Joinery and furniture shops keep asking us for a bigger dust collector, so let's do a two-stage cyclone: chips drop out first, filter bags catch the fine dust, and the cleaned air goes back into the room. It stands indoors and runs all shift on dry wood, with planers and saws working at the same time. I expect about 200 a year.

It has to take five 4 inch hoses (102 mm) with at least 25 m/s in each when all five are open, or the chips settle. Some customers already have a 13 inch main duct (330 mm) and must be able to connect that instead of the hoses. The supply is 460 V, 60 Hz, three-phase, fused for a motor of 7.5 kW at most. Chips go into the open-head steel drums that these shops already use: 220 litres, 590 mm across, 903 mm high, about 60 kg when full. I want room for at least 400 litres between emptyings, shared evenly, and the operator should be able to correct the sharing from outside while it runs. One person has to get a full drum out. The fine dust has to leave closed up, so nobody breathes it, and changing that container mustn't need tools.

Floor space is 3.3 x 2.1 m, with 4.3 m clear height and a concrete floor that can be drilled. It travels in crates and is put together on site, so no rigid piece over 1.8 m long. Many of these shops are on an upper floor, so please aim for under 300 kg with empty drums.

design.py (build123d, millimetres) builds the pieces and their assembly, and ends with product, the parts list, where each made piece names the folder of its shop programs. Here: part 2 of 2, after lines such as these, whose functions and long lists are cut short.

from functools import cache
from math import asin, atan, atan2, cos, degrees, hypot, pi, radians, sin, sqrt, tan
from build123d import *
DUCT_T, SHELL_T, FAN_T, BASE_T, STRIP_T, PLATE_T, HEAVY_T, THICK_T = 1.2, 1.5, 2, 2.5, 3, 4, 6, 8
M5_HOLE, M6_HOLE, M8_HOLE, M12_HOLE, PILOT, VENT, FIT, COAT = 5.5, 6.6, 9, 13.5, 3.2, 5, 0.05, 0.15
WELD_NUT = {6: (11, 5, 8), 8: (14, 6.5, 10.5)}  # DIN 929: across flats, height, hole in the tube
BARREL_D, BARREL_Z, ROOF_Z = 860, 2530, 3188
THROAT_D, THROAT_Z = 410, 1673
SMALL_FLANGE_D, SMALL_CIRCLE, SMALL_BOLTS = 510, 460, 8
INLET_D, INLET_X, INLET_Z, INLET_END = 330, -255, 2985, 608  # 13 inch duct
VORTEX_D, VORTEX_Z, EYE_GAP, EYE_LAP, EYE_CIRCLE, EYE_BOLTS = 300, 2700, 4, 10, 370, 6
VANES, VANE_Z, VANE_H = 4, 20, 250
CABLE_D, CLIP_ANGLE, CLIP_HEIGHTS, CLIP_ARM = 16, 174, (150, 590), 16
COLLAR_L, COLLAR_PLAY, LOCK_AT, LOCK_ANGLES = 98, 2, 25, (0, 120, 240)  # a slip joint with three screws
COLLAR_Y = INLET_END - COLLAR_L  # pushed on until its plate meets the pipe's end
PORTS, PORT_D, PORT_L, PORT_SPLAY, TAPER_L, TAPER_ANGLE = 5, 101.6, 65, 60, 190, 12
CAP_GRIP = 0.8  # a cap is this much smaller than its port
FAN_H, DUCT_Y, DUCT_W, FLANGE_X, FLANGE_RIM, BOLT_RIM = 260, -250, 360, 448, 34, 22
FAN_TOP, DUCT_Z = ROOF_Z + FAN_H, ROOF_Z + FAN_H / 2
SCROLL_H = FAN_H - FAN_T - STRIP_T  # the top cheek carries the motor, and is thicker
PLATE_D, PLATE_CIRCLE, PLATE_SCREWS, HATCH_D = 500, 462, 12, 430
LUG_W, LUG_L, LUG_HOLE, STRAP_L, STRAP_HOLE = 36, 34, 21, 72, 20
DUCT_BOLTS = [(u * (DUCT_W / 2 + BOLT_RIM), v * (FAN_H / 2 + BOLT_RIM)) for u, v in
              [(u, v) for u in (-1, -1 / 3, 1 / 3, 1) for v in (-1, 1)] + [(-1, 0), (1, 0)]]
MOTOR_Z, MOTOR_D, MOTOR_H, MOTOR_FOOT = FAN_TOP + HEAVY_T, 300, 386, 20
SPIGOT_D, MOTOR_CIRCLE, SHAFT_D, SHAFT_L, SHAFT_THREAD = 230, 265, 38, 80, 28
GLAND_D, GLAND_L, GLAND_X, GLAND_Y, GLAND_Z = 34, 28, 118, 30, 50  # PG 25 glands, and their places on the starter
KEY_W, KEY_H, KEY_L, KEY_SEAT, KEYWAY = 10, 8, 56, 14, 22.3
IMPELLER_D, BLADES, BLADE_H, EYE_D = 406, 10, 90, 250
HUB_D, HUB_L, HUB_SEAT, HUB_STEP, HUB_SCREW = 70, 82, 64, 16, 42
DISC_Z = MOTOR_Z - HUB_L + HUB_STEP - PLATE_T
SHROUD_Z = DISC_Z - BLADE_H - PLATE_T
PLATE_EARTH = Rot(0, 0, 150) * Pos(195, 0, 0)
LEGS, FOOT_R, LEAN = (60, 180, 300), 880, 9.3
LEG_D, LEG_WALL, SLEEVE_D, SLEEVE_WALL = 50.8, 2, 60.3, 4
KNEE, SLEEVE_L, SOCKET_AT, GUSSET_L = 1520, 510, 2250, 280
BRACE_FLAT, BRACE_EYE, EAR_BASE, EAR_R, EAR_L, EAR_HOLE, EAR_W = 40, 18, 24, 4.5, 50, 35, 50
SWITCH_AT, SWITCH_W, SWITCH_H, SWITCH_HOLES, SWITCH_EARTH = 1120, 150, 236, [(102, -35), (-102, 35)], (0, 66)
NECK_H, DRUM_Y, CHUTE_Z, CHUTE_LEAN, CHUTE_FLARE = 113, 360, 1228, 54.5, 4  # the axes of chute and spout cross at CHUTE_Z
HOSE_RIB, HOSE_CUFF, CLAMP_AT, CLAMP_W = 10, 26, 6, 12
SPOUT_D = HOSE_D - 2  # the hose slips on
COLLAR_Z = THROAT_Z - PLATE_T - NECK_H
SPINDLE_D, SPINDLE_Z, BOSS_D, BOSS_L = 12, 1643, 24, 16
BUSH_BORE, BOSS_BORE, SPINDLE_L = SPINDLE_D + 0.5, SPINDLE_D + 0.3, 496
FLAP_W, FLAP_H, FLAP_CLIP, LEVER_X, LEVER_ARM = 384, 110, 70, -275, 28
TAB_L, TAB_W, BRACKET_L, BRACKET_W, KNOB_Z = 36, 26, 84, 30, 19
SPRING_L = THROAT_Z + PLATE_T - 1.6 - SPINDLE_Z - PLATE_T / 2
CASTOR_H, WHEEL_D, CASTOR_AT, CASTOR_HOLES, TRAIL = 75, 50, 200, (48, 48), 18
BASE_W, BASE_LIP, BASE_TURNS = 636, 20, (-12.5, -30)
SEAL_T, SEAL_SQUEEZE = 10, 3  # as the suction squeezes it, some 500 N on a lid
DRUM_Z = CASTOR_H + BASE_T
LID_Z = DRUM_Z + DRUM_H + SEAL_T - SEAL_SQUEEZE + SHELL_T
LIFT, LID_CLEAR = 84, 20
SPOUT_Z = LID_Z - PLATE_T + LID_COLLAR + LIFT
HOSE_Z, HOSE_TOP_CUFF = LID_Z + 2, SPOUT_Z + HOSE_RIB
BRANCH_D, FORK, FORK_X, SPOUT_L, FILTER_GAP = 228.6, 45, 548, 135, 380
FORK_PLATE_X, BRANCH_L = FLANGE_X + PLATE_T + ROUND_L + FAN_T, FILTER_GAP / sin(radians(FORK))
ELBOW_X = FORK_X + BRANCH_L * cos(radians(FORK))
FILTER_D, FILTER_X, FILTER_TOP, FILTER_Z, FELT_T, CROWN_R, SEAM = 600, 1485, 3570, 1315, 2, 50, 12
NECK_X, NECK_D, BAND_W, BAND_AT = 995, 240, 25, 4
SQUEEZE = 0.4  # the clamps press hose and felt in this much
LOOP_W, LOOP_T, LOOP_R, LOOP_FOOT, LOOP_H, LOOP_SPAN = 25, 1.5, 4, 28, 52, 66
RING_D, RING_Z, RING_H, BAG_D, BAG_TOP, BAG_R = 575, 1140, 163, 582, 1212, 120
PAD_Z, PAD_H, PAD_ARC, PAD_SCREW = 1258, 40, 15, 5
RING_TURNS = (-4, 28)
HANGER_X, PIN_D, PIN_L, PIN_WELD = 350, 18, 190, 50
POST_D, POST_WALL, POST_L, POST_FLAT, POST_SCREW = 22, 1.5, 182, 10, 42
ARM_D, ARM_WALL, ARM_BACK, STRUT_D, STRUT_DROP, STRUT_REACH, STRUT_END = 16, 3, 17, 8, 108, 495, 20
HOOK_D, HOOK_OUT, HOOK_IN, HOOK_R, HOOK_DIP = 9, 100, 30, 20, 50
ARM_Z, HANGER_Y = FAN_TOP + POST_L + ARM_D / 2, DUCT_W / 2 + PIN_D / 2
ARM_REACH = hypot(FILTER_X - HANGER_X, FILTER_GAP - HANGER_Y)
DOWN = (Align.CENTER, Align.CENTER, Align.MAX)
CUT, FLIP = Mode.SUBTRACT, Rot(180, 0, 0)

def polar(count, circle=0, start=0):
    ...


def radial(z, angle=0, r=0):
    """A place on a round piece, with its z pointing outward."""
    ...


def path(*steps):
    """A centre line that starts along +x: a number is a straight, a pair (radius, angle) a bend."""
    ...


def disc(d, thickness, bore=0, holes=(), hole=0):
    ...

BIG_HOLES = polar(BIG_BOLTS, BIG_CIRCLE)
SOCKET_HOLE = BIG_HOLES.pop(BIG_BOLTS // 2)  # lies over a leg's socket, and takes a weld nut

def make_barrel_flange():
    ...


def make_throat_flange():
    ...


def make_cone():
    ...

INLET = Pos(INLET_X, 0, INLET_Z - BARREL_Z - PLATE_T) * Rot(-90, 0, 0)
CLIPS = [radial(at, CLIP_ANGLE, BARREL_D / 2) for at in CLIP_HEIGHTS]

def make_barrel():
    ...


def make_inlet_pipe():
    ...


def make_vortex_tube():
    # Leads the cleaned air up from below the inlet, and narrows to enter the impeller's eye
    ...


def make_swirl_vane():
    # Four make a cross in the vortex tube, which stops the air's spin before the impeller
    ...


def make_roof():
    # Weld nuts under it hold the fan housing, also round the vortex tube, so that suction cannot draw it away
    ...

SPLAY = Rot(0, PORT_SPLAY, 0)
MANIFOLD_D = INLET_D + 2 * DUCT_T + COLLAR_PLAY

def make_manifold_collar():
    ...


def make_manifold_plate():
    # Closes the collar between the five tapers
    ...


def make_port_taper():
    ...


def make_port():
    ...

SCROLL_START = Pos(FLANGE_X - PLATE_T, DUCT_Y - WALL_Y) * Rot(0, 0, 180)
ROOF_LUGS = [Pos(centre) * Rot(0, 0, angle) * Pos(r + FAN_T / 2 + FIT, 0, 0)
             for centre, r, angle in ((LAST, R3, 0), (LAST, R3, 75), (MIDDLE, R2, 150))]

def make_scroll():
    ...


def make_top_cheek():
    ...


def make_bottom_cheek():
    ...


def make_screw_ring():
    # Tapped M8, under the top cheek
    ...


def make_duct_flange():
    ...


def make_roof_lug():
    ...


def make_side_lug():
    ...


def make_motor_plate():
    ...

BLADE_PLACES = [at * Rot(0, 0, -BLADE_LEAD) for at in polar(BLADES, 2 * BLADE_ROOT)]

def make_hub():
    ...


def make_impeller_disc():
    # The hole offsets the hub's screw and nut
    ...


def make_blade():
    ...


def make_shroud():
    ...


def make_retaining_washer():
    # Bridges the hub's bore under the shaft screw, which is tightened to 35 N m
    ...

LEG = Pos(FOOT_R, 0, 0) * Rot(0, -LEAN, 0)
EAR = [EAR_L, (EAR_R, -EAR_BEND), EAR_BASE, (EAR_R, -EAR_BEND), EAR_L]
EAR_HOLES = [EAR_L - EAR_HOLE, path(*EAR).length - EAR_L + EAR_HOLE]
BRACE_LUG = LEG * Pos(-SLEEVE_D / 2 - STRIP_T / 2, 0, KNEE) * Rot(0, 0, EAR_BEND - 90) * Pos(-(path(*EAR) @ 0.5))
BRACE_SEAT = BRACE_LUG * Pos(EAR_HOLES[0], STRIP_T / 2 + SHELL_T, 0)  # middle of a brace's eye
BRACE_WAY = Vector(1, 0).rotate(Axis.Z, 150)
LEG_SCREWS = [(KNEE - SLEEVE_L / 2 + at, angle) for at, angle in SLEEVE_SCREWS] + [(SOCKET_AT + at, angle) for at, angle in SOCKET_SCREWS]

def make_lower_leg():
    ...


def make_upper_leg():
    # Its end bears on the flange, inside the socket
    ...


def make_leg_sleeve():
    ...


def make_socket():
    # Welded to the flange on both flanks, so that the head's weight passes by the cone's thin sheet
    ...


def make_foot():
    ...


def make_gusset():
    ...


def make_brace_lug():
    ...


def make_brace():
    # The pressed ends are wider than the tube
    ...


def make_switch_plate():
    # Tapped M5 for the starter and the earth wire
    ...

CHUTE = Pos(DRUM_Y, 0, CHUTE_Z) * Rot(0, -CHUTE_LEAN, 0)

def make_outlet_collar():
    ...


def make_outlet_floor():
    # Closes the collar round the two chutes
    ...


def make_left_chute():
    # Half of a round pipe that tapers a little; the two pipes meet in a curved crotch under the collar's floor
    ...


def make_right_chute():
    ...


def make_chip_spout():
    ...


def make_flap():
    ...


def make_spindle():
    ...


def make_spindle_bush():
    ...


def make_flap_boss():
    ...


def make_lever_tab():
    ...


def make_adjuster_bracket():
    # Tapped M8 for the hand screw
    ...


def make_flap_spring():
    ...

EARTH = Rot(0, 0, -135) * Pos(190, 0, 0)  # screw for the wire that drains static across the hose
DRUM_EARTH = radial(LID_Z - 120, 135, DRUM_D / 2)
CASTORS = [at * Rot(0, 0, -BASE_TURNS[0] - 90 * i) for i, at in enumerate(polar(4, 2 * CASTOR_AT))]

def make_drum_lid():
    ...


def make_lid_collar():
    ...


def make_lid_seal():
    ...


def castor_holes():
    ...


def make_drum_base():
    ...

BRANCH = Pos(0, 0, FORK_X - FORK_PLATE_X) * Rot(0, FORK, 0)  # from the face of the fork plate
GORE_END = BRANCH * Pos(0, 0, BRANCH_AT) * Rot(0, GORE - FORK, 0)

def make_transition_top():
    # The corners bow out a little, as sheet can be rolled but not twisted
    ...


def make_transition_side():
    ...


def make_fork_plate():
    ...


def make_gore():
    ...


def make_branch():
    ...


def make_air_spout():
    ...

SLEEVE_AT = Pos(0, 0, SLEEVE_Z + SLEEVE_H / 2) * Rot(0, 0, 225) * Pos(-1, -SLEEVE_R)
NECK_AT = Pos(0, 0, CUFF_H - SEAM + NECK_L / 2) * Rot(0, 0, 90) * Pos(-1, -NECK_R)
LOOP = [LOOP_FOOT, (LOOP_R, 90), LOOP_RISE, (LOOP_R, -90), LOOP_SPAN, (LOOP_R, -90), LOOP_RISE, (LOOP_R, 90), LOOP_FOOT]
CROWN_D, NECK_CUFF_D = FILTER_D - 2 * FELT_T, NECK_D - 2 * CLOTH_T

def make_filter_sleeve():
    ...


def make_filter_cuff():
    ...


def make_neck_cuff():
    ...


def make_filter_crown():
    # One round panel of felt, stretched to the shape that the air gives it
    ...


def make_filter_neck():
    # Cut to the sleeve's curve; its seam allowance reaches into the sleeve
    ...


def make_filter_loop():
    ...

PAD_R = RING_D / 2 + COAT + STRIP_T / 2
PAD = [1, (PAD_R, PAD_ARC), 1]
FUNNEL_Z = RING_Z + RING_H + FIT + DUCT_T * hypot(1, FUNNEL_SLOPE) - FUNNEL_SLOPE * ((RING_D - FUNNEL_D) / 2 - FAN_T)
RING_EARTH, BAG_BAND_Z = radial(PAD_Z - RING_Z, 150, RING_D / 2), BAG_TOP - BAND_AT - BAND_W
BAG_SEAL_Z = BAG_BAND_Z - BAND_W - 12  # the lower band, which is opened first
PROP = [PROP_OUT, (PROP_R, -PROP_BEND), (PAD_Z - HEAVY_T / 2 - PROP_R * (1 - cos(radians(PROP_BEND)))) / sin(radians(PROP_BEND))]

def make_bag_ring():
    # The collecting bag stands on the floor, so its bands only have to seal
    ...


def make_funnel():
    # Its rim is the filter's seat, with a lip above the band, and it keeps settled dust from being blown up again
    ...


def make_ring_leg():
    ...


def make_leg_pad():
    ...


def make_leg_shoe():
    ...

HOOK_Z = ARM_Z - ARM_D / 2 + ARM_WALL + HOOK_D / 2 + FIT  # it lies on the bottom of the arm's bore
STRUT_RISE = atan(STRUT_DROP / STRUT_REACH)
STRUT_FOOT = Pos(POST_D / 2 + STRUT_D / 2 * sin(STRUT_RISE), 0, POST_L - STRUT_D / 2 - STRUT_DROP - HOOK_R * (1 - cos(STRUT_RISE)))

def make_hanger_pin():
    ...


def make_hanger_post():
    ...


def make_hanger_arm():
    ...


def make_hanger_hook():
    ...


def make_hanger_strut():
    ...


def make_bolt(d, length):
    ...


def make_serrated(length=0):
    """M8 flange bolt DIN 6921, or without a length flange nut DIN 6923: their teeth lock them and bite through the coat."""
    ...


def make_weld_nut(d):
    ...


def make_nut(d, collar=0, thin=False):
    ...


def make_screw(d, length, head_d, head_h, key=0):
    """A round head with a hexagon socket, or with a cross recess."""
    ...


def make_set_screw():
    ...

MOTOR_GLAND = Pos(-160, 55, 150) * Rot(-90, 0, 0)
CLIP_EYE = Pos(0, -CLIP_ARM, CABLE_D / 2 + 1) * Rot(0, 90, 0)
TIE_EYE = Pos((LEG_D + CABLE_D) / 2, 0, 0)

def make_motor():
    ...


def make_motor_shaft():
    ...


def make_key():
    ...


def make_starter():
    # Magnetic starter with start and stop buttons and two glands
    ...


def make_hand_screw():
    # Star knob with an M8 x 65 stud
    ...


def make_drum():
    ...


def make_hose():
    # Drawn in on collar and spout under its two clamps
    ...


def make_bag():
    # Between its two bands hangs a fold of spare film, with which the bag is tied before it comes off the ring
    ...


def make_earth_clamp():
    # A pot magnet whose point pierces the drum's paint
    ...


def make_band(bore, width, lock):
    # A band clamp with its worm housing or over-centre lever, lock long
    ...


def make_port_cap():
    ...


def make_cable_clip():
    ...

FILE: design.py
def make_cable_tie():
    # Round the leg and the cable
    with BuildPart() as p:
        for wall, mode in ((1.2, Mode.ADD), (-SQUEEZE / 2, CUT)):
            with BuildSketch():
                Circle(LEG_D / 2 + wall)
                with Locations(TIE_EYE):
                    Circle(CABLE_D / 2 + wall + 1)
            extrude(amount=7.6, mode=mode)
    return p.part


def make_castor():
    axle = WHEEL_D / 2 - CASTOR_H
    with BuildPart() as p:
        with Locations(Rot(0, 0, BASE_TURNS[0])):
            Box(CASTOR_HOLES[0] + 14, CASTOR_HOLES[1] + 14, 2.5, align=DOWN)
            with GridLocations(*CASTOR_HOLES, 2, 2):
                Hole(M5_HOLE / 2)
        Cylinder(17, 18, align=DOWN)
        with BuildSketch(Plane.YZ.offset(-13), Plane.YZ.offset(11)):
            Polygon((-10, -14), (TRAIL - 6, axle - 7), (TRAIL + 7, axle - 7), (TRAIL + 7, axle + 6), (10, -14), align=None)
        extrude(amount=2)
        with Locations(Pos(0, TRAIL, axle) * Rot(0, 90, 0)):
            Cylinder(3, 26)
    return p.part


def make_wheel():
    return disc(WHEEL_D, 21, 6.2)


if __name__ == "__main__":
    def z(height):
        return Pos(0, 0, height)

    def places(parents, children):
        return [parent * child for parent in parents for child in children]

    def put(piece, spots):
        return [at * piece for at in spots]

    sides = (-1, 1)
    legs = [Rot(0, 0, angle) for angle in LEGS]
    manifold = Pos(INLET_X, COLLAR_Y, INLET_Z) * Rot(-90, 0, 0) * Rot(0, 0, -90)
    ports = places([manifold * z(COLLAR_L + FAN_T)], [at * SPLAY for at in polar(PORTS)])
    discharge = Plane.YZ.location * Pos(DUCT_Y, DUCT_Z, FLANGE_X)
    fork_plate = discharge * z(FORK_PLATE_X - FLANGE_X)
    forks, gores = [places([fork_plate], [Rot(0, 0, turn) * at for turn in (180, 0)]) for at in (BRANCH, GORE_END)]
    top_panels, side_panels = [places([discharge * z(PLATE_T)], polar(2, 0, turn)) for turn in (0, 90)]
    spouts = [Pos(ELBOW_X + SPOUT_L, DUCT_Y + s * FILTER_GAP, DUCT_Z) * Rot(0, -90, 0) * Rot(0, 0, 90 * s) for s in sides]
    necks = [Pos(NECK_X, DUCT_Y + s * FILTER_GAP, DUCT_Z) * Rot(0, 90, 0) for s in sides]
    filters = [Pos(FILTER_X, DUCT_Y + s * FILTER_GAP, 0) for s in sides]
    rings = [at * Rot(0, 0, turn) for at, turn in zip(filters, RING_TURNS)]
    props = places(rings, polar(3))
    prop = Pos(PAD_R + STRIP_T / 2, 0, PAD_Z) * Rot(90, 0, 0)
    shoe = (prop * Pos(path(*PROP) @ 1)).position
    swing = degrees(atan2(FILTER_GAP - HANGER_Y, FILTER_X - HANGER_X))
    hangers = [Pos(HANGER_X, DUCT_Y + s * HANGER_Y, FAN_TOP) * Rot(0, 0, s * swing) for s in sides]
    posts = [at * Rot(0, 0, 90 * s) for at, s in zip(hangers, sides)]
    chutes = [Rot(0, 0, 90 * s) for s in sides]
    drums = [Pos(0, s * DRUM_Y, 0) for s in sides]
    bases = [at * z(CASTOR_H) * Rot(0, 0, turn) for at, turn in zip(drums, BASE_TURNS)]
    castors = places(bases, CASTORS)
    wheels = places(castors, [Pos(-10.5, TRAIL, WHEEL_D / 2 - CASTOR_H) * Rot(0, 90, 0)])
    spindle = z(SPINDLE_Z) * Rot(0, -90, 0)  # z along -x, x upward
    bosses = [spindle * z(at - BOSS_L / 2) for at in (BOSS_L / 2 - FLAP_W / 2, FLAP_W / 2 - BOSS_L / 2, -LEVER_X)]
    adjuster = Pos(LEVER_X, LEVER_ARM, THROAT_Z + PLATE_T)
    starter = legs[0] * LEG * radial(SWITCH_AT, 0, LEG_D / 2)
    roof_lugs = [z(ROOF_Z) * at for at in ROOF_LUGS]
    side_lug = radial(ROOF_Z, -90, BARREL_D / 2 + FIT)
    lug_bolts = [at * Pos(LUG_HOLE, 0, STRIP_T) for at in roof_lugs] + [side_lug * Pos(STRAP_HOLE, 0, STRIP_T)]
    lug_bolts += places([z(ROOF_Z + FAN_T)], polar(EYE_BOLTS, EYE_CIRCLE))
    lug_grips = [2 * STRIP_T] * len(roof_lugs) + [STRIP_T + SHELL_T + 2 * FIT] + [FAN_T + STRIP_T] * EYE_BOLTS
    manifold_screws = [manifold * radial(LOCK_AT, angle, MANIFOLD_D / 2) for angle in LOCK_ANGLES]
    clips = places([z(BARREL_Z + PLATE_T)], CLIPS)
    tie = legs[0] * LEG * z(SOCKET_AT - 200) * Rot(0, 0, 45)
    *big_bolts, socket_bolt = places([z(BARREL_Z + PLATE_T)], [*BIG_HOLES, SOCKET_HOLE])
    small_bolts = places([z(THROAT_Z + PLATE_T)], polar(SMALL_BOLTS, SMALL_CIRCLE))
    duct_bolts = [discharge * Pos(u, v, PLATE_T) for u, v in DUCT_BOLTS]
    flange_bolts = big_bolts + small_bolts + duct_bolts
    ears = [Location(Plane(path(*EAR) @ f, z_dir=Vector(0, 0, 1).cross(path(*EAR) % f))) for f in (at / path(*EAR).length for at in EAR_HOLES)]
    brace_bolts = places(legs, [BRACE_LUG * at * z(STRIP_T / 2 + 2 * SHELL_T) for at in ears])
    brace = Plane(BRACE_SEAT.position, x_dir=BRACE_SEAT.y_axis.direction, z_dir=BRACE_WAY).location * z(-BRACE_EYE)
    leg_nuts = places(legs, [LEG * radial(at, angle, SLEEVE_D / 2) for at, angle in LEG_SCREWS])
    leg_screws = places(legs, [LEG * radial(at, angle, LEG_D / 2 + 16 if angle else SLEEVE_D / 2 + WELD_NUT[8][1]) for at, angle in LEG_SCREWS])
    pad_screws = places(props, [radial(PAD_Z, angle, PAD_R + STRIP_T / 2) for angle in (-PAD_SCREW, PAD_SCREW)])
    motor_bolts = places([z(FAN_TOP)], polar(4, MOTOR_CIRCLE, 45))
    hub = z(MOTOR_Z - HUB_L)
    under = lambda grip: z(-grip) * FLIP
    earths = places(drums, [z(LID_Z) * FLIP * EARTH * FLIP]) + places(rings, [z(RING_Z) * RING_EARTH])
    earth_clamps = places(drums, [DRUM_EARTH])
    studs = [z(MOTOR_Z) * PLATE_EARTH, starter * Pos(*SWITCH_EARTH, HEAVY_T)]
    pan_screw = lambda length: make_screw(5, length, 9.5, 3.7)
    key_screw, sheet_screw = make_screw(6, 10, 10, 6, 5), make_screw(4.2, 9.5, 8, 3.4)

    assembly = Compound(children=[
        z(THROAT_Z + PLATE_T) * make_cone(),  # Cone-1
        *put(make_barrel_flange(), [z(BARREL_Z - PLATE_T), z(BARREL_Z)]),  # Barrel flange
        *put(make_throat_flange(), [z(THROAT_Z), z(THROAT_Z - PLATE_T)]),  # Throat flange
        *put(make_gusset(), places(legs, [Pos(0, PLATE_T / 2, BARREL_Z) * Rot(90, 0, 0)])),  # Gusset
        *put(make_socket(), places(legs, [LEG * z(SOCKET_AT)])),  # Socket
        socket_bolt * under(2 * PLATE_T) * make_weld_nut(8),  # Socket nut-1
        *put(make_upper_leg(), places(legs, [LEG * z(KNEE)])),  # Upper leg
        *put(make_leg_sleeve(), places(legs, [LEG * z(KNEE - SLEEVE_L / 2)])),  # Leg sleeve
        *put(make_brace_lug(), places(legs, [BRACE_LUG])),  # Brace lug
        *put(make_lower_leg(), places(legs, [LEG])),  # Lower leg
        *put(make_foot(), places(legs, [Pos(FOOT_R, 0, 0)])),  # Foot
        *put(make_brace(), places(legs, [brace])),  # Brace
        *put(make_weld_nut(8), leg_nuts),  # Leg nut
        *put(make_bolt(8, 16), leg_screws),  # Leg screw
        *put(make_serrated(16), brace_bolts),  # Brace bolt
        *put(make_serrated(), places(brace_bolts, [under(STRIP_T + 2 * SHELL_T)])),  # Brace nut
        starter * make_switch_plate(),  # Switch plate-1
        starter * z(HEAVY_T) * make_starter(),  # Starter-1
        *put(pan_screw(10), places([starter * z(HEAVY_T + 4)], [Pos(*at) for at in SWITCH_HOLES])),  # Starter screw
        tie * make_cable_tie(),  # Cable tie-1

        *put(make_cable_clip(), clips),  # Cable clip
        *put(sheet_screw, places(clips, [z(1.6)])),  # Clip screw

        z(BARREL_Z + PLATE_T) * make_barrel(),  # Barrel-1
        z(BARREL_Z + PLATE_T) * INLET * make_inlet_pipe(),  # Inlet pipe-1
        z(ROOF_Z - STRIP_T) * make_roof(),  # Roof-1
        z(VORTEX_Z) * make_vortex_tube(),  # Vortex tube-1
        *put(make_swirl_vane(), places(polar(VANES), [Pos(0, SHELL_T, VORTEX_Z + VANE_Z) * Rot(90, 0, 0)])),  # Swirl vane
        *put(make_serrated(20), [*flange_bolts, socket_bolt]),  # Flange bolt

        *put(make_serrated(), places(flange_bolts, [under(2 * PLATE_T)])),  # Flange nut
        manifold * make_manifold_collar(),  # Manifold collar-1
        manifold * z(COLLAR_L + FAN_T) * make_manifold_plate(),  # Manifold plate-1
        *put(make_port_taper(), ports),  # Port taper
        *put(make_port(), places(ports, [z(TAPER_L)])),  # Port
        *put(make_port_cap(), places(ports[2:4], [z(TAPER_L + PORT_L)])),  # Port cap
        *put(sheet_screw, manifold_screws),  # Manifold screw

        z(ROOF_Z + FAN_T + SCROLL_H / 2) * SCROLL_START * make_scroll(),  # Scroll-1
        z(ROOF_Z) * make_bottom_cheek(),  # Bottom cheek-1
        z(FAN_TOP - STRIP_T) * make_top_cheek(),  # Top cheek-1
        z(FAN_TOP - STRIP_T - THICK_T) * make_screw_ring(),  # Screw ring-1
        *put(make_duct_flange(), [discharge * z(-PLATE_T), discharge]),  # Duct flange
        *put(make_roof_lug(), places(roof_lugs, [Pos(LUG_L, 0, STRIP_T / 2) * Rot(0, 0, 180) * Rot(90, 0, 0)])),  # Roof lug
        side_lug * make_side_lug(),  # Side lug-1
        *put(make_serrated(16), lug_bolts),  # Lug bolt
        *put(make_weld_nut(8), [at * under(grip) for at, grip in zip(lug_bolts, lug_grips)]),  # Lug nut
        z(FAN_TOP) * make_motor_plate(),  # Motor plate-1
        *put(make_serrated(20), places([z(MOTOR_Z)], polar(PLATE_SCREWS, PLATE_CIRCLE))),  # Plate screw
        z(MOTOR_Z) * make_motor(),  # Motor-1
        z(MOTOR_Z) * make_motor_shaft(),  # Motor shaft-1
        *put(make_bolt(12, 40), places(motor_bolts, [FLIP])),  # Motor bolt
        *put(disc(20.5, 1, 13), places(motor_bolts, [z(HEAVY_T + MOTOR_FOOT)])),  # Motor washer
        *put(make_nut(12), places(motor_bolts, [z(HEAVY_T + MOTOR_FOOT + 1)])),  # Motor nut
        Pos(KEY_SEAT, 0, MOTOR_Z - SHAFT_L / 2) * make_key(),  # Key-1
        hub * make_hub(),  # Hub-1
        z(DISC_Z) * make_impeller_disc(),  # Impeller disc-1
        *put(make_blade(), places([z(DISC_Z - BLADE_H / 2)], BLADE_PLACES)),  # Blade
        z(SHROUD_Z) * make_shroud(),  # Shroud-1
        hub * z(-THICK_T) * make_retaining_washer(),  # Retaining washer-1
        hub * under(THICK_T) * disc(25.4, 3.4, 13),  # Shaft washer-1
        hub * under(THICK_T + 3.4) * make_screw(12, 35, 18, 12, 10),  # Shaft screw-1
        hub * radial(HUB_SCREW, 0, KEY_SEAT + KEY_H + 20) * make_bolt(8, 20),  # Hub screw-1
        hub * radial(HUB_SCREW, 0, HUB_D / 2) * make_nut(8, thin=True),  # Hub nut-1

        z(COLLAR_Z) * make_outlet_collar(),  # Outlet collar-1
        chutes[1] * z(COLLAR_Z) * make_outlet_floor(),  # Outlet floor-1
        *put(make_left_chute(), places(chutes, [CHUTE])),  # Left chute
        *put(make_right_chute(), places(chutes, [CHUTE])),  # Right chute
        *put(make_chip_spout(), places(chutes, [Pos(DRUM_Y, 0, SPOUT_Z)])),  # Chip spout
        *put(make_spindle_bush(), [spindle * z(at) for at in (-FLAP_W / 2 - 0.5 - BOSS_L, FLAP_W / 2 + 0.5)]),  # Spindle bush
        spindle * z(BOSS_L / 2 - LEVER_X - SPINDLE_L) * make_spindle(),  # Spindle-1
        Pos(0, STRIP_T / 2, SPINDLE_Z - BOSS_D / 2) * Rot(90, 0, 0) * make_flap(),  # Flap-1
        *put(make_flap_boss(), bosses),  # Flap boss
        *put(key_screw, places(bosses[:2], [radial(BOSS_L / 2, 0, SPINDLE_D / 2 + 10)])),  # Flap screw
        Pos(LEVER_X, BOSS_D / 2, SPINDLE_Z - PLATE_T / 2) * make_lever_tab(),  # Lever tab-1
        bosses[2] * radial(BOSS_L / 2, 0, SPINDLE_D / 2 + 10) * make_set_screw(),  # Lever screw-1
        adjuster * make_adjuster_bracket(),  # Adjuster bracket-1
        adjuster * z(KNOB_Z) * make_hand_screw(),  # Hand screw-1
        adjuster * z(THICK_T) * make_nut(8, thin=True),  # Lock nut-1
        adjuster * z(-1.6) * disc(16, 1.6, 8.4),  # Spring seat-1
        adjuster * z(-1.6 - SPRING_L) * make_flap_spring(),  # Flap spring-1
        adjuster * under(1.6 + SPRING_L + PLATE_T) * make_nut(8, 2.4),  # Stop nut-1

        *put(make_drum_base(), bases),  # Drum base
        *put(make_castor(), castors),  # Castor
        *put(make_wheel(), wheels),  # Wheel
        *put(disc(10, 1, 5.3), places(places(bases, castor_holes()), [under(2.5)])),  # Castor washer
        *put(pan_screw(6), places(places(bases, castor_holes()), [under(2.5 + 1)])),  # Castor screw
        *put(make_drum(), places(drums, [z(DRUM_Z)])),  # Drum
        *put(make_drum_lid(), places(drums, [z(LID_Z) * FLIP])),  # Drum lid
        *put(make_lid_collar(), places(drums, [z(LID_Z - PLATE_T)])),  # Lid collar
        *put(make_lid_seal(), places(drums, [z(LID_Z - SHELL_T - SEAL_T)])),  # Lid seal
        *put(disc(10, 0.6, 5.3), earths + studs),  # Earth washer
        *put(sheet_screw, places(earths, [z(0.6)])),  # Bonding screw
        *put(pan_screw(8), places(studs, [z(0.6)])),  # Earth screw
        *put(make_earth_clamp(), earth_clamps),  # Earth clamp
        *put(make_hose(), places(chutes, [Pos(DRUM_Y, 0, HOSE_Z)])),  # Hose
        *put(make_band(SPOUT_D + 0.2, CLAMP_W, 24), places(drums, [z(at + CLAMP_AT) * Rot(0, 0, 135) for at in (HOSE_Z, HOSE_TOP_CUFF)])),  # Hose clamp

        *put(make_transition_top(), top_panels),  # Transition top
        *put(make_transition_side(), side_panels),  # Transition side
        fork_plate * make_fork_plate(),  # Fork plate-1
        *put(make_gore(), gores),  # Gore
        *put(make_branch(), forks),  # Branch
        *put(make_air_spout(), spouts),  # Air spout
        *put(make_hanger_pin(), places(hangers, [z(-PIN_WELD)])),  # Hanger pin
        *put(make_hanger_post(), posts),  # Hanger post
        *put(make_hanger_arm(), places(hangers, [radial(ARM_Z - FAN_TOP, 0, -ARM_BACK)])),  # Hanger arm
        *put(make_hanger_hook(), places(hangers, [Pos(ARM_REACH - HOOK_OUT - HOOK_IN, 0, HOOK_Z - FAN_TOP) * Rot(90, 0, 0)])),  # Hanger hook
        *put(make_hanger_strut(), places(hangers, [STRUT_FOOT * Rot(90, 0, degrees(STRUT_RISE))])),  # Hanger strut
        *put(make_weld_nut(6), places(posts, [radial(POST_SCREW, 0, POST_D / 2)])),  # Hanger nut
        *put(make_bolt(6, 12), places(posts, [radial(POST_SCREW, 0, PIN_D / 2 + 12)])),  # Hanger screw

        *put(make_filter_sleeve(), places(filters, [SLEEVE_AT])),  # Filter sleeve
        *put(make_filter_cuff(), places(filters, [z(FILTER_Z)])),  # Filter cuff
        *put(make_filter_crown(), places(filters, [z(FILTER_TOP - CROWN_R - SEAM)])),  # Filter crown
        *put(make_filter_neck(), places(necks, [NECK_AT])),  # Filter neck
        *put(make_neck_cuff(), necks),  # Neck cuff
        *put(make_filter_loop(), [at * Rot(0, 0, s * swing + 90) * Pos(-(path(*LOOP) @ 0.5).X, 0, FILTER_TOP + LOOP_T / 2) * Rot(90, 0, 0) for at, s in zip(filters, sides)]),  # Filter loop
        *put(make_band(NECK_CUFF_D - SQUEEZE, BAND_W, 24), places(necks, [z(BAND_AT)])),  # Neck clamp
        *put(make_band(CROWN_D - SQUEEZE, BAND_W, 110), places(filters, [z(FILTER_Z + BAND_AT) * Rot(0, 0, 150)])),  # Filter band
        *put(make_bag_ring(), places(rings, [z(RING_Z)])),  # Bag ring
        *put(make_funnel(), places(rings, [z(FUNNEL_Z)])),  # Funnel
        *put(make_leg_pad(), places(props, [Pos(PAD_R, 0, PAD_Z) * Rot(0, 0, 90 - PAD_ARC / 2) * Pos(-(path(*PAD) @ 0.5))])),  # Leg pad
        *put(make_ring_leg(), places(props, [prop])),  # Ring leg
        *put(make_leg_shoe(), places(props, [Pos(shoe.X, 0, 0)])),  # Leg shoe
        *put(make_bolt(6, 12), pad_screws),  # Pad bolt
        *put(make_nut(6), places(pad_screws, [under(STRIP_T + FAN_T + COAT + FIT)])),  # Pad nut
        *put(make_bag(), filters),  # Collecting bag
        *put(make_band(RING_D + 0.4, BAND_W, 110), places(filters, [z(at) * Rot(0, 0, 150) for at in (BAG_BAND_Z, BAG_SEAL_Z)])),  # Bag band
    ])

    STEEL, STRONG, SHEET = "mild steel S235", "structural steel S355", "steel DC01"

    def made(material, finish, *names, **words):
        return {name: {"folder": name.lower().replace(" ", "_"), "material": material, "finish": finish, **words} for name in names}

    def bought(what, *names, **words):
        return {name: {"bought": what, **words} for name in names}

    def n(name, *numbers):
        return [f"{name}-{i}" for i in numbers]

    def span(name, last, first=1):
        return n(name, *range(first, last + 1))

    def thread(d, pitch, start, end, male=True):
        return [{"male": male, "d": d, "pitch": pitch, "from": [0, 0, start], "to": [0, 0, end]}]

    def step(copies, way=(0, 0, 1), travel=300, **words):
        return {"put": [copies] if isinstance(copies, str) else copies, "from": list(way), "travel": travel, **words}

    def each(name, spots, travel, first=1, sign=1):
        """One step a copy, along the z of its place."""
        return [step(f"{name}-{i}", at.z_axis.direction * sign, travel) for i, at in enumerate(spots, first)]

    def group(name, steps, way=(0, 0, 1), travel=300, **words):
        return [{"group": name, "steps": steps}, step("@" + name, way, travel, **words)]

    def band(copy):
        """A band clamp is opened, laid round its seat and closed."""
        return {"put": [copy], "in_place": "opened"}

    def joined(how, *chains):
        """Each copy of a chain is joined to the next."""
        return [[a, b, how] for chain in chains for a, b in zip(chain, chain[1:])]

    PAINT, ZINC = "light grey paint", "zinc steel"
    pieces = {
        **made(SHEET, PAINT, "Cone", "Barrel", "Inlet pipe", "Roof", "Vortex tube", "Swirl vane", "Manifold collar", "Manifold plate",
               "Port taper", "Port", "Scroll", "Bottom cheek", "Top cheek", "Outlet collar", "Outlet floor", "Left chute", "Right chute",
               "Chip spout", "Drum lid", "Lid collar", "Transition top", "Transition side", "Fork plate", "Gore", "Branch",
               "Air spout", "Bag ring", "Funnel"),
        **made(STEEL, PAINT, "Barrel flange", "Throat flange", "Gusset", "Socket", "Upper leg", "Leg sleeve",
               "Brace lug", "Lower leg", "Foot", "Brace", "Switch plate", "Screw ring", "Duct flange", "Roof lug", "Side lug",
               "Motor plate", "Hub", "Impeller disc", "Shroud", "Spindle bush", "Drum base",
               "Hanger post", "Hanger strut", "Leg pad", "Ring leg", "Leg shoe"),
        **made(STRONG, PAINT, "Blade", "Hanger pin", "Hanger arm", "Hanger hook"),
        **made(STEEL, PAINT, "Adjuster bracket", threads=thread(8, 1.25, 0, THICK_T, False)),
        **made(STEEL, ZINC, "Retaining washer", "Spindle", "Flap", "Flap boss", "Lever tab"),
        **made("spring steel", ZINC, "Flap spring"),
        **made("felt", "white felt", "Filter sleeve", "Filter crown", "Filter cuff", "Neck cuff"),
        **made("fabric", "white fabric", "Filter loop", "Filter neck"),
        **made("foam", "black foam", "Lid seal"),
        **bought("three-phase motor 460 V 60 Hz 7.5 kW 3500 rpm, IEC 132 B5", "Motor", finish="grey paint", grams=54000),
        **bought("three-phase motor 460 V 60 Hz 7.5 kW 3500 rpm, IEC 132 B5", "Motor shaft", finish="steel", grams=2200,
                 threads=thread(12, 1.75, -SHAFT_L, SHAFT_THREAD - SHAFT_L, False)),
        **bought("magnetic starter 460 V 7.5 kW with circuit breaker, overload relay and lockable stop, IP54", "Starter", finish="grey plastic", grams=1400),
        **bought("parallel key DIN 6885 A 10x8x56", "Key", material="steel C45", finish="steel"),
        **bought("star knob with stud M8x65", "Hand screw", finish="black plastic", grams=50, threads=thread(8, 1.25, 0, -65)),
        **bought("open-head steel drum 220 l", "Drum", material=SHEET, finish=PAINT, grams=16000),
        **bought("duct hose 305, PVC-coated fabric on a wire helix", "Hose", material="fabric", finish="black fabric", grams=600),
        **bought("polyethylene collecting bag, 914 flat x 1829", "Collecting bag", material="LDPE", finish="white plastic", flexible=True, grams=360),
        **bought("push-on cap for 102 duct", "Port cap", material="LDPE", finish="light grey plastic", flexible=True),
        **bought("worm-drive hose clamp 305, black zinc", "Hose clamp", finish="blackened steel", flexible=True, grams=110),
        **bought("worm-drive hose clamp 220 to 240", "Neck clamp", finish=ZINC, flexible=True, grams=130),
        **bought("over-centre band clamp 600", "Filter band", finish=ZINC, flexible=True, grams=380),
        **bought("over-centre band clamp 580", "Bag band", finish=ZINC, flexible=True, grams=370),
        **bought("swivel plate castor 50, 40 kg", "Castor", finish=ZINC, grams=130),

        **bought("swivel plate castor 50, 40 kg", "Wheel", finish="black plastic", grams=40),
        **bought("magnet earthing clamp, pot magnet 32 with piercing point", "Earth clamp", finish=ZINC, grams=50),
        **bought("P-clip DIN 3016 16 x 12", "Cable clip", finish=ZINC, grams=8),
        **bought("cable tie 7.6 x 300", "Cable tie", material="PA6", finish="black plastic", flexible=True),
        **bought("serrated flange bolt DIN 6921 M8x16", "Brace bolt", "Lug bolt", finish=ZINC, threads=thread(8, 1.25, 0, -16)),
        **bought("serrated flange bolt DIN 6921 M8x20", "Flange bolt", "Plate screw", finish=ZINC, threads=thread(8, 1.25, 0, -20)),
        **bought("serrated flange nut DIN 6923 M8", "Brace nut", "Flange nut", finish=ZINC, threads=thread(8, 1.25, 0, 8, False)),
        **bought("weld nut DIN 929 M8", "Leg nut", "Lug nut", "Socket nut", material=STEEL, finish=PAINT, threads=thread(8, 1.25, -0.8, WELD_NUT[8][1], False)),
        **bought("weld nut DIN 929 M6", "Hanger nut", material=STEEL, finish=PAINT, threads=thread(6, 1, -0.8, WELD_NUT[6][1], False)),
        **bought("ISO4017 M8x16", "Leg screw"), **bought("ISO4017 M8x20", "Hub screw"), **bought("ISO4035 M8", "Hub nut", "Lock nut"),
        **bought("ISO4017 M6x12", "Hanger screw", "Pad bolt"), **bought("ISO4032 M6", "Pad nut"),
        **bought("ISO4017 M12x40", "Motor bolt"), **bought("ISO4032 M12", "Motor nut"),
        **bought("serrated lock washer DIN 6798 A 13", "Motor washer", finish=ZINC),
        **bought("ISO4762 M12x35", "Shaft screw"), **bought("wedge-locking washer pair DIN 25201 M12, wide", "Shaft washer", finish=ZINC),
        **bought("ISO4762 M6x10", "Flap screw"), **bought("ISO4026 M6x10", "Lever screw"),
        **bought("ISO7089 M8", "Spring seat"), **bought("ISO7040 M8", "Stop nut"),

        **bought("ISO7045 M5x6", "Castor screw"), **bought("ISO7089 M5", "Castor washer"),
        **bought("ISO7045 M5x10", "Starter screw"), **bought("ISO7045 M5x8", "Earth screw"),
        **bought("TAPPING 4.2x9.5", "Manifold screw", "Bonding screw", "Clip screw"),
        **bought("serrated lock washer DIN 6798 A 5.3", "Earth washer", finish=ZINC),
    }

    roof_nuts = span("Lug nut", len(lug_bolts))
    wall_nut = roof_nuts.pop(len(roof_lugs))
    halves = [f"{name} chute-{i}" for i in (1, 2) for name in ("Left", "Right")]
    panels = [f"Transition {name}-{i}" for i in (1, 2) for name in ("top", "side")]
    # MIG welds on plate and tube, TIG on the ducts.
    joins = joined("weld", ["Socket nut-1", "Barrel flange-1", "Cone-1", "Throat flange-1", "Adjuster bracket-1"], ["Lower leg-1", "Switch plate-1"],
                   ["Barrel flange-2", "Barrel-1", "Roof-1", "Vortex tube-1"], ["Barrel-1", "Inlet pipe-1"],
                   *[["Vortex tube-1", vane] for vane in span("Swirl vane", VANES)], span("Swirl vane", VANES),
                   *[["Roof-1", nut] for nut in roof_nuts], ["Barrel-1", wall_nut],
                   ["Manifold collar-1", "Manifold plate-1"], span("Port taper", PORTS) + ["Port taper-1"],
                   ["Bottom cheek-1", "Scroll-1", "Top cheek-1", "Screw ring-1"], ["Scroll-1", "Side lug-1"],
                   *[["Duct flange-1", other] for other in ("Scroll-1", "Top cheek-1", "Bottom cheek-1")],
                   ["Hub-1", "Impeller disc-1"], ["Throat flange-2", "Outlet collar-1", "Outlet floor-1"], halves + halves[:1],
                   ["Flap boss-1", "Flap-1", "Flap boss-2"], ["Flap boss-3", "Lever tab-1"],
                   *[["Duct flange-2", side, "Fork plate-1"] for side in panels], panels + panels[:1], ["Gore-1", "Gore-2"],
                   *[["Impeller disc-1", blade, "Shroud-1"] for blade in span("Blade", BLADES)],
                   *[["Manifold plate-1", f"Port taper-{i}", f"Port-{i}"] for i in range(1, PORTS + 1)])
    joins += joined("press", ["Port-3", "Port cap-1"], ["Port-4", "Port cap-2"]) + joined("tie", ["Cable tie-1", "Upper leg-1"])
    for i in (1, 2, 3):
        joins += joined("weld", ["Cone-1", f"Gusset-{i}", f"Socket-{i}", "Barrel flange-1"], [f"Leg sleeve-{i}", f"Brace lug-{i}"],
                        [f"Lower leg-{i}", f"Foot-{i}"], ["Scroll-1", f"Roof lug-{i}"],
                        *[[f"Leg sleeve-{i}", nut] for nut in span("Leg nut", 6 * i - 2, 6 * i - 5)],
                        *[[f"Socket-{i}", nut] for nut in span("Leg nut", 6 * i, 6 * i - 1)])
    for i in (1, 2):
        joins += joined("weld", [f"Spindle bush-{i}", "Outlet collar-1"], *[["Outlet floor-1", half, f"Chip spout-{i}"] for half in halves[2 * i - 2:2 * i]],
                        ["Fork plate-1", f"Gore-{i}", f"Branch-{i}", f"Air spout-{i}"], ["Scroll-1", f"Hanger pin-{i}"],
                        [f"Hanger post-{i}", f"Hanger arm-{i}", f"Hanger strut-{i}", f"Hanger post-{i}", f"Hanger nut-{i}"],
                        [f"Hanger arm-{i}", f"Hanger hook-{i}"],
                        [f"Drum lid-{i}", f"Lid collar-{i}"], [f"Bag ring-{i}", f"Funnel-{i}"])
        joins += joined("sew", [f"Filter loop-{i}", f"Filter crown-{i}", f"Filter sleeve-{i}", f"Filter neck-{i}", f"Neck cuff-{i}"],
                        [f"Filter sleeve-{i}", f"Filter cuff-{i}"])
        # Each band presses hose, felt or film on its steel seat; the lower hose clamp touches its collar only through the hose
        joins += joined("clamp", [f"Hose clamp-{2 * i}", f"Hose-{i}", f"Chip spout-{i}"], [f"Hose-{i}", f"Lid collar-{i}", f"Hose clamp-{2 * i - 1}"],
                        [f"Neck clamp-{i}", f"Neck cuff-{i}", f"Air spout-{i}"], [f"Filter band-{i}", f"Filter cuff-{i}", f"Funnel-{i}"],
                        [f"Bag band-{2 * i - 1}", f"Collecting bag-{i}", f"Bag ring-{i}"], [f"Bag band-{2 * i}", f"Collecting bag-{i}"])
        joins += joined("glue", [f"Drum lid-{i}", f"Lid seal-{i}"]) + joined("rests", [f"Drum-{i}", f"Drum base-{i}"])
        joins += joined("magnet", [f"Earth clamp-{i}", f"Drum-{i}"])
    for i in range(1, 7):
        joins += joined("weld", [f"Leg pad-{i}", f"Ring leg-{i}", f"Leg shoe-{i}"])

    X, BACK, Y, BELOW = (1, 0, 0), (-1, 0, 0), (0, 1, 0), (0, 0, -1)
    along = lambda at, sign=1: at.z_axis.direction * sign
    outward = lambda at: at.x_axis.direction
    bodies = {
        "frame": [],
        "impeller": ["Motor shaft-1", "Key-1", "Hub-1", "Impeller disc-1", *span("Blade", BLADES), "Shroud-1",
                     "Retaining washer-1", "Shaft washer-1", "Shaft screw-1", "Hub screw-1", "Hub nut-1"],
        "flap": ["Spindle-1", "Flap-1", *span("Flap boss", 3), *span("Flap screw", 2), "Lever tab-1", "Lever screw-1"],
        "knob": ["Hand screw-1", "Stop nut-1"], "lock nut": ["Lock nut-1"],
    }
    unlock = 360 * (KNOB_Z - THICK_T - 8 / 2) / 1.25
    screw_axis = {"type": "screw", "at": adjuster.position, "axis": [0, 0, 1], "pitch": 1.25}
    joints = [
        {"name": "fan", "type": "hinge", "on": "frame", "moves": "impeller", "at": [0, 0, MOTOR_Z], "axis": [0, 0, 1]},
        {"name": "flap", "type": "hinge", "on": "frame", "moves": "flap", "at": [0, 0, SPINDLE_Z], "axis": X, "range": [-16, 16]},
        # Down until the knob meets the loosened lock nut, up until the screw nears the end of the tab's slot
        {"name": "adjust", "on": "frame", "moves": "knob", **screw_axis, "range": [-unlock, 1750], "after": {"unlock": unlock},
         "holds_by": ["Lock nut-1", "Adjuster bracket-1"]},
        {"name": "unlock", "on": "knob", "moves": "lock nut", **screw_axis, "range": [0, unlock]},
    ]
    for i, s in enumerate(sides, 1):
        bodies[f"lid {i}"] = [f"Drum lid-{i}", f"Lid collar-{i}", f"Lid seal-{i}", f"Earth washer-{i}", f"Bonding screw-{i}", f"Hose clamp-{2 * i - 1}"]
        bodies[f"drum {i}"] = [f"Drum base-{i}", f"Drum-{i}", f"Earth clamp-{i}", *span("Castor", 4 * i, 4 * i - 3),
                               *span("Castor screw", 16 * i, 16 * i - 15), *span("Castor washer", 16 * i, 16 * i - 15)]
        joints += [{"name": f"lift {i}", "type": "slide", "on": "frame", "moves": f"lid {i}", "at": [0, s * DRUM_Y, LID_Z],
                    "axis": [0, 0, 1], "range": [0, LIFT], "holds_by": "hand", "lifts_off": True},
                   {"name": f"roll out {i}", "type": "slide", "on": "frame", "moves": f"drum {i}", "at": [0, s * DRUM_Y, 0],
                    "axis": [0, s, 0], "range": [0, 800], "after": {f"lift {i}": LID_CLEAR}, "comes_out": True}]
    for i, at in enumerate(wheels, 1):
        bodies[f"wheel {i}"] = [f"Wheel-{i}"]
        joints += [{"name": f"wheel {i}", "type": "hinge", "on": f"drum {(i + 3) // 4}", "moves": f"wheel {i}", "at": at.position, "axis": along(at)}]

    cone = [step("Cone-1"), step("Barrel flange-1"), step("Socket nut-1", BELOW, 30), step("Throat flange-1", BELOW), step("Adjuster bracket-1", BACK)]
    stand = []
    for i, leg in enumerate(legs, 1):
        down = along(leg * LEG, -1)
        nuts = each("Leg nut", leg_nuts, 30)[6 * i - 6:6 * i]
        cone += [step(f"Gusset-{i}", outward(leg))]
        cone += group(f"socket {i}", [step(f"Socket-{i}"), *nuts[4:]], down)
        stand += [step(f"Upper leg-{i}", down, 1200)]
        stand += group(f"sleeve {i}", [step(f"Leg sleeve-{i}"), step(f"Brace lug-{i}", -outward(leg)), *nuts[:4]], down, 600)
        plate = [step("Switch plate-1", along(starter))] if i == 1 else []
        stand += group(f"leg {i}", [step(f"Lower leg-{i}"), step(f"Foot-{i}", BELOW), *plate], down, 600)
    stand += each("Leg screw", leg_nuts, 30) + [{"put": ["Cable tie-1"], "in_place": "tied"}]
    stand += [step(f"Brace-{i}", outward(leg * brace)) for i, leg in enumerate(legs, 1)]
    stand += each("Brace bolt", brace_bolts, 30) + each("Brace nut", brace_bolts, 12, sign=-1)

    # Chip outlet with its flap
    outlet = [step("Outlet collar-1"), step("Spindle bush-1", X), step("Spindle bush-2", BACK), step("Throat flange-2"),
              step("Outlet floor-1", BELOW), *[step(half, BELOW) for half in halves], step(span("Chip spout", 2), BELOW)]
    flap = [*group("outlet shell", outlet),
            *group("flap plate", [step("Flap-1"), step(span("Flap boss", 2))]), step("Spindle-1", BACK, 550), step(span("Flap screw", 2))]
    adjust = [*group("lever", [step("Flap boss-3"), step("Lever tab-1", Y)], BACK, 40), step("Lever screw-1", travel=20),
              step("Flap spring-1", BACK), step("Spring seat-1", BACK),
              *group("knob", [step("Hand screw-1"), step("Lock nut-1", BELOW)], travel=70), step("Stop nut-1", BELOW, 20)]

    # Head: barrel, fan housing, and the motor with its impeller
    vortex = [step("Vortex tube-1"), *[step(vane, BELOW) for vane in span("Swirl vane", VANES)]]
    barrel = [step("Barrel-1"), step(wall_nut, along(side_lug, -1), 30), step("Inlet pipe-1", Y, 600), step("Barrel flange-2", BELOW),
              *group("roof", [step("Roof-1"), step(roof_nuts, BELOW, 30), *group("vortex", vortex, BELOW)], travel=600)]
    housing = [step("Scroll-1"), *group("top", [step("Top cheek-1"), step("Screw ring-1", BELOW)]), step("Bottom cheek-1", BELOW),
               step(span("Hanger pin", 2)), step("Duct flange-1", X), step("Side lug-1", along(side_lug)),
               *[step(f"Roof lug-{i}", BELOW) for i in (1, 2, 3)]]
    impeller = [step("Impeller disc-1"), step("Hub-1"), step(span("Blade", BLADES), BELOW), step("Shroud-1", BELOW)]
    drive = [step(["Motor-1", "Motor shaft-1"]), step("Motor plate-1", BELOW),
             *[step([f"Motor {part}-{i}"], outward(at), 60) for part in ("washer", "nut") for i, at in enumerate(motor_bolts, 1)],
             step(span("Motor bolt", 4), BELOW), step("Key-1", X), *group("impeller", impeller, BELOW),
             *[step(name, BELOW) for name in ("Retaining washer-1", "Shaft washer-1", "Shaft screw-1")],
             *group("hub screw", [step("Hub screw-1"), step("Hub nut-1", BACK, 30)], X)]
    head = [*group("barrel", barrel), *group("housing", housing), *each("Lug bolt", lug_bolts, 30),
            *group("drive", drive), step(span("Plate screw", PLATE_SCREWS), travel=30)]
    inlet = [step("Manifold plate-1"), *each("Port taper", ports, 200), *each("Port", ports, 100), step("Manifold collar-1", (0, -1, 0))]
    fork = [step("Duct flange-2"), *[step(side, X) for side in panels], step("Fork plate-1", X), *each("Gore", gores, 200),
            *each("Branch", forks, 300), step(span("Air spout", 2), X)]

    def bolted(spots, first):
        """Each nut is held behind the flange, and its bolt is driven in."""
        steps, middle = [], sum((at.position for at in spots), Vector()) / len(spots)
        for i, at in enumerate(spots, first):
            out = (at.position - middle).normalized() * 300
            steps += [step(f"Flange {part}-{i}", path=[along(at, lift), along(at, lift) + out]) for part, lift in (("nut", -0.5), ("bolt", 20.5))]
        return steps

    order = [*group("cone", cone), *stand, *group("chip outlet", flap, BELOW), *bolted(small_bolts, len(big_bolts) + 1), *adjust,
             *group("head", head), *bolted(big_bolts, 1), step(f"Flange bolt-{len(flange_bolts) + 1}", travel=30),
             *group("manifold", inlet, Y), *each("Manifold screw", manifold_screws, 20),
             *each("Port cap", ports[2:4], 40), *group("air outlet", fork, X), *bolted(duct_bolts, len(big_bolts) + SMALL_BOLTS + 1),
             step("Starter-1", along(starter)), step(span("Starter screw", 2), along(starter)),
             *each("Earth washer", studs, 20, len(earths) + 1), *each("Earth screw", studs, 20), *each("Cable clip", clips, 30), *each("Clip screw", clips, 20)]
    for i, s in enumerate(sides, 1):
        lid = [*group(f"lid shell {i}", [step(f"Drum lid-{i}"), step(f"Lid collar-{i}")]),
               step(f"Lid seal-{i}", BELOW), step(f"Earth washer-{i}"), step(f"Bonding screw-{i}")]
        dolly = [step(f"Drum base-{i}"), *[step([f"Castor-{k}", f"Wheel-{k}"], BELOW) for k in range(4 * i - 3, 4 * i + 1)],
                 *[step(span(name, 16 * i, 16 * i - 15), BELOW, 15) for name in ("Castor washer", "Castor screw")], step(f"Drum-{i}")]
        hanger = [step(f"Hanger post-{i}"), step(f"Hanger arm-{i}"), step(f"Hanger strut-{i}", (0, s, 0)),
                  step(f"Hanger hook-{i}", outward(hangers[i - 1])), step(f"Hanger nut-{i}", outward(posts[i - 1]), 30)]
        ring = group(f"ring shell {i}", [step(f"Bag ring-{i}"), step(f"Funnel-{i}")])
        for k in range(3 * i - 2, 3 * i + 1):
            leg = [step(f"Ring leg-{k}"), step(f"Leg pad-{k}", -outward(props[k - 1])), step(f"Leg shoe-{k}", BELOW)]
            ring += group(f"ring leg {k}", leg, outward(props[k - 1]))
        screws = pad_screws[6 * i - 6:6 * i]
        ring += each("Pad bolt", screws, 20, 6 * i - 5) + each("Pad nut", screws, 12, 6 * i - 5, -1)
        ring += [step(f"{name}-{i + 2}", along(earths[i + 1]), 20) for name in ("Earth washer", "Bonding screw")]
        ring += [step(f"Collecting bag-{i}", BELOW), band(f"Bag band-{2 * i - 1}"), band(f"Bag band-{2 * i}")]
        sewn = [step(f"Filter sleeve-{i}"), step(f"Filter neck-{i}", BACK), step(f"Neck cuff-{i}", BACK), step(f"Filter crown-{i}"), step(f"Filter loop-{i}")]
        ring += [*group(f"filter {i}", sewn + [step(f"Filter cuff-{i}", BELOW)]), band(f"Filter band-{i}")]
        hose = [step(f"Hose-{i}"), step(f"Hose clamp-{2 * i}"), step(f"Hose clamp-{2 * i - 1}", BELOW)]
        order += [*group(f"hose {i}", hose, BELOW), *group(f"lid {i}", lid, BELOW),
                  *group(f"drum {i}", dolly, path=[[0, 0, -LID_CLEAR], [0, s * 900, -LID_CLEAR]]),  # it is the lid that is raised
                  step(f"Earth clamp-{i}", along(earth_clamps[i - 1]), 30),
                  *group(f"hanger {i}", hanger), step(f"Hanger screw-{i}", outward(posts[i - 1]), 30),
                  *group(f"filter unit {i}", ring, X, 900), band(f"Neck clamp-{i}")]

    def cable(d, finish, *points, start="frame", end="frame"):
        """A point is (place, direction); the last one lies on the body end, the others on start."""
        return {"d": d, "finish": finish, "through": [[body, *point] for body, point in zip([start] * (len(points) - 1) + [end], points)]}

    down = along(legs[0] * LEG, -1)
    gland_in, gland_out = [(starter * Pos(s * GLAND_X, s * GLAND_Y, HEAVY_T + GLAND_Z)).position for s in (1, -1)]
    # Three phases and earth, 5.5 mm2, wired in to the building's supply, through the starter to the motor
    cables = [
        cable(CABLE_D, "black rubber", (gland_in, down), ((560, 860, 120), BELOW), ((640, 960, 8), (1, 1, 0))),
        cable(CABLE_D, "black rubber", (MOTOR_GLAND.position + (0, GLAND_L, MOTOR_Z), Y), ((-310, 280, FAN_TOP), BELOW), ((-450, 60, ROOF_Z + 30), BELOW),
              *[((at * CLIP_EYE).position, BELOW) for at in clips[::-1]], ((-505, 110, BARREL_Z), BELOW), ((0, 470, BARREL_Z - 200), (1, 0.3, -0.5)),
              ((tie * TIE_EYE).position, down), ((legs[0] * LEG * Pos(75, 0, KNEE + 100)).position, down), (gland_out, down)),
        cable(4, "green plastic", ((-165, 30, MOTOR_Z + 117), BELOW), ((studs[0] * z(4)).position, BELOW)),  # earth wires
        cable(4, "green plastic", ((starter * Pos(0, 55, 50)).position, starter.y_axis.direction), ((studs[1] * z(4)).position, along(starter, -1))),
        *[cable(3, ZINC, ((at * radial(TAPER_L, 180, PORT_D / 2)).position, -outward(at)),
                ((at * radial(TAPER_L + PORT_L - 8, 180, (PORT_D - CAP_GRIP) / 2 + 1.5)).position, outward(at))) for at in ports[2:4]],  # cap chains
    ]
    # Bonding wires drain static: from a flange bolt to each lid, on to its drum by a coiled lead, and from a flange bolt to each bag ring
    for i, s in enumerate(sides, 1):
        lid, ring, clamp = earths[i - 1], earths[i + 1], earth_clamps[i - 1]
        bolt = duct_bolts[DUCT_BOLTS.index((s * (DUCT_W / 2 + BOLT_RIM), -FAN_H / 2 - BOLT_RIM))]
        cables += [cable(3, "green plastic", ((small_bolts[3] * under(2 * PLATE_T + 8)).position, BELOW), ((-225, 70 + s * 70, 1450), (0, s, -1)),
                         ((lid * z(230)).position + (-30, 0), BELOW), ((lid * z(4)).position, BELOW), end=f"lid {i}"),
                   cable(3, "green plastic", ((lid * z(4)).position, along(clamp)), ((clamp * Pos(-120, 0, 70)).position, BELOW),
                         ((clamp * z(20)).position, along(clamp, -1)), start=f"lid {i}", end=f"drum {i}"),
                   cable(3, "green plastic", ((bolt * z(8)).position, X), ((necks[i - 1] * Pos(NECK_D / 2 + 15, 0, 0)).position, X),
                         *[((ring * Pos(-up, 0, 25)).position, BELOW) for up in (1700, 100)], ((ring * z(4)).position, along(ring, -1)))]
    air_in = (ports[0] * z(TAPER_L + PORT_L / 2)).position

    product = {
        "name": "Two-stage cyclone dust collector", "yearly": 200, "pieces": pieces, "bodies": bodies, "joins": joins, "joints": joints,
        "stops": [{"joint": f"lift {i}", "at": LIFT, "between": [f"Lid collar-{i}", f"Chip spout-{i}"]} for i in (1, 2)],
        "followers": [{"joint": "flap", "between": ["Lever tab-1", "Stop nut-1"], "toward": -1}],
        "springs": [{"copy": "Flap spring-1", "from": ["flap", (adjuster * z(-1.6 - SPRING_L)).position], "to": ["frame", (adjuster * z(-1.6)).position]}],
        "slings": [[f"Hose-{i}", "frame", f"lid {i}"] for i in (1, 2)],
        "cables": cables, "order": order,
        "carries": [{"on": [drum], "newtons": 600} for drum in span("Drum", 2)] + [{"on": [hook], "newtons": 100} for hook in span("Hanger hook", 2)],
        # Free-standing it would tip at 9 degrees: the three feet are anchored to the floor
        "stands": False, "mounted": span("Foot", 3),
        "spec": {"volts": 460, "watts": 7500, "grams": 292000,
                 "flows": [{"of": "air", "bar": 0.055, "in": air_in, "out": (at * z(BAND_W)).position, "bore": 95} for at in spouts],
                 "loads": [{"joint": "fan", "newton_metres": 52}]},  # on starting; 21 at full load
        "show": [{"move": {"fan": 1440}, "seconds": 2, "steady": True}, {"move": {"unlock": unlock}, "seconds": 0.5},
                 {"move": {"adjust": -unlock}, "seconds": 1}, {"move": {"lift 1": LIFT}, "seconds": 0.7},
                 {"move": {"roll out 1": 800, **{f"wheel {i}": degrees(2 * 800 / WHEEL_D) for i in range(1, 5)}}, "seconds": 1.8}],
    }
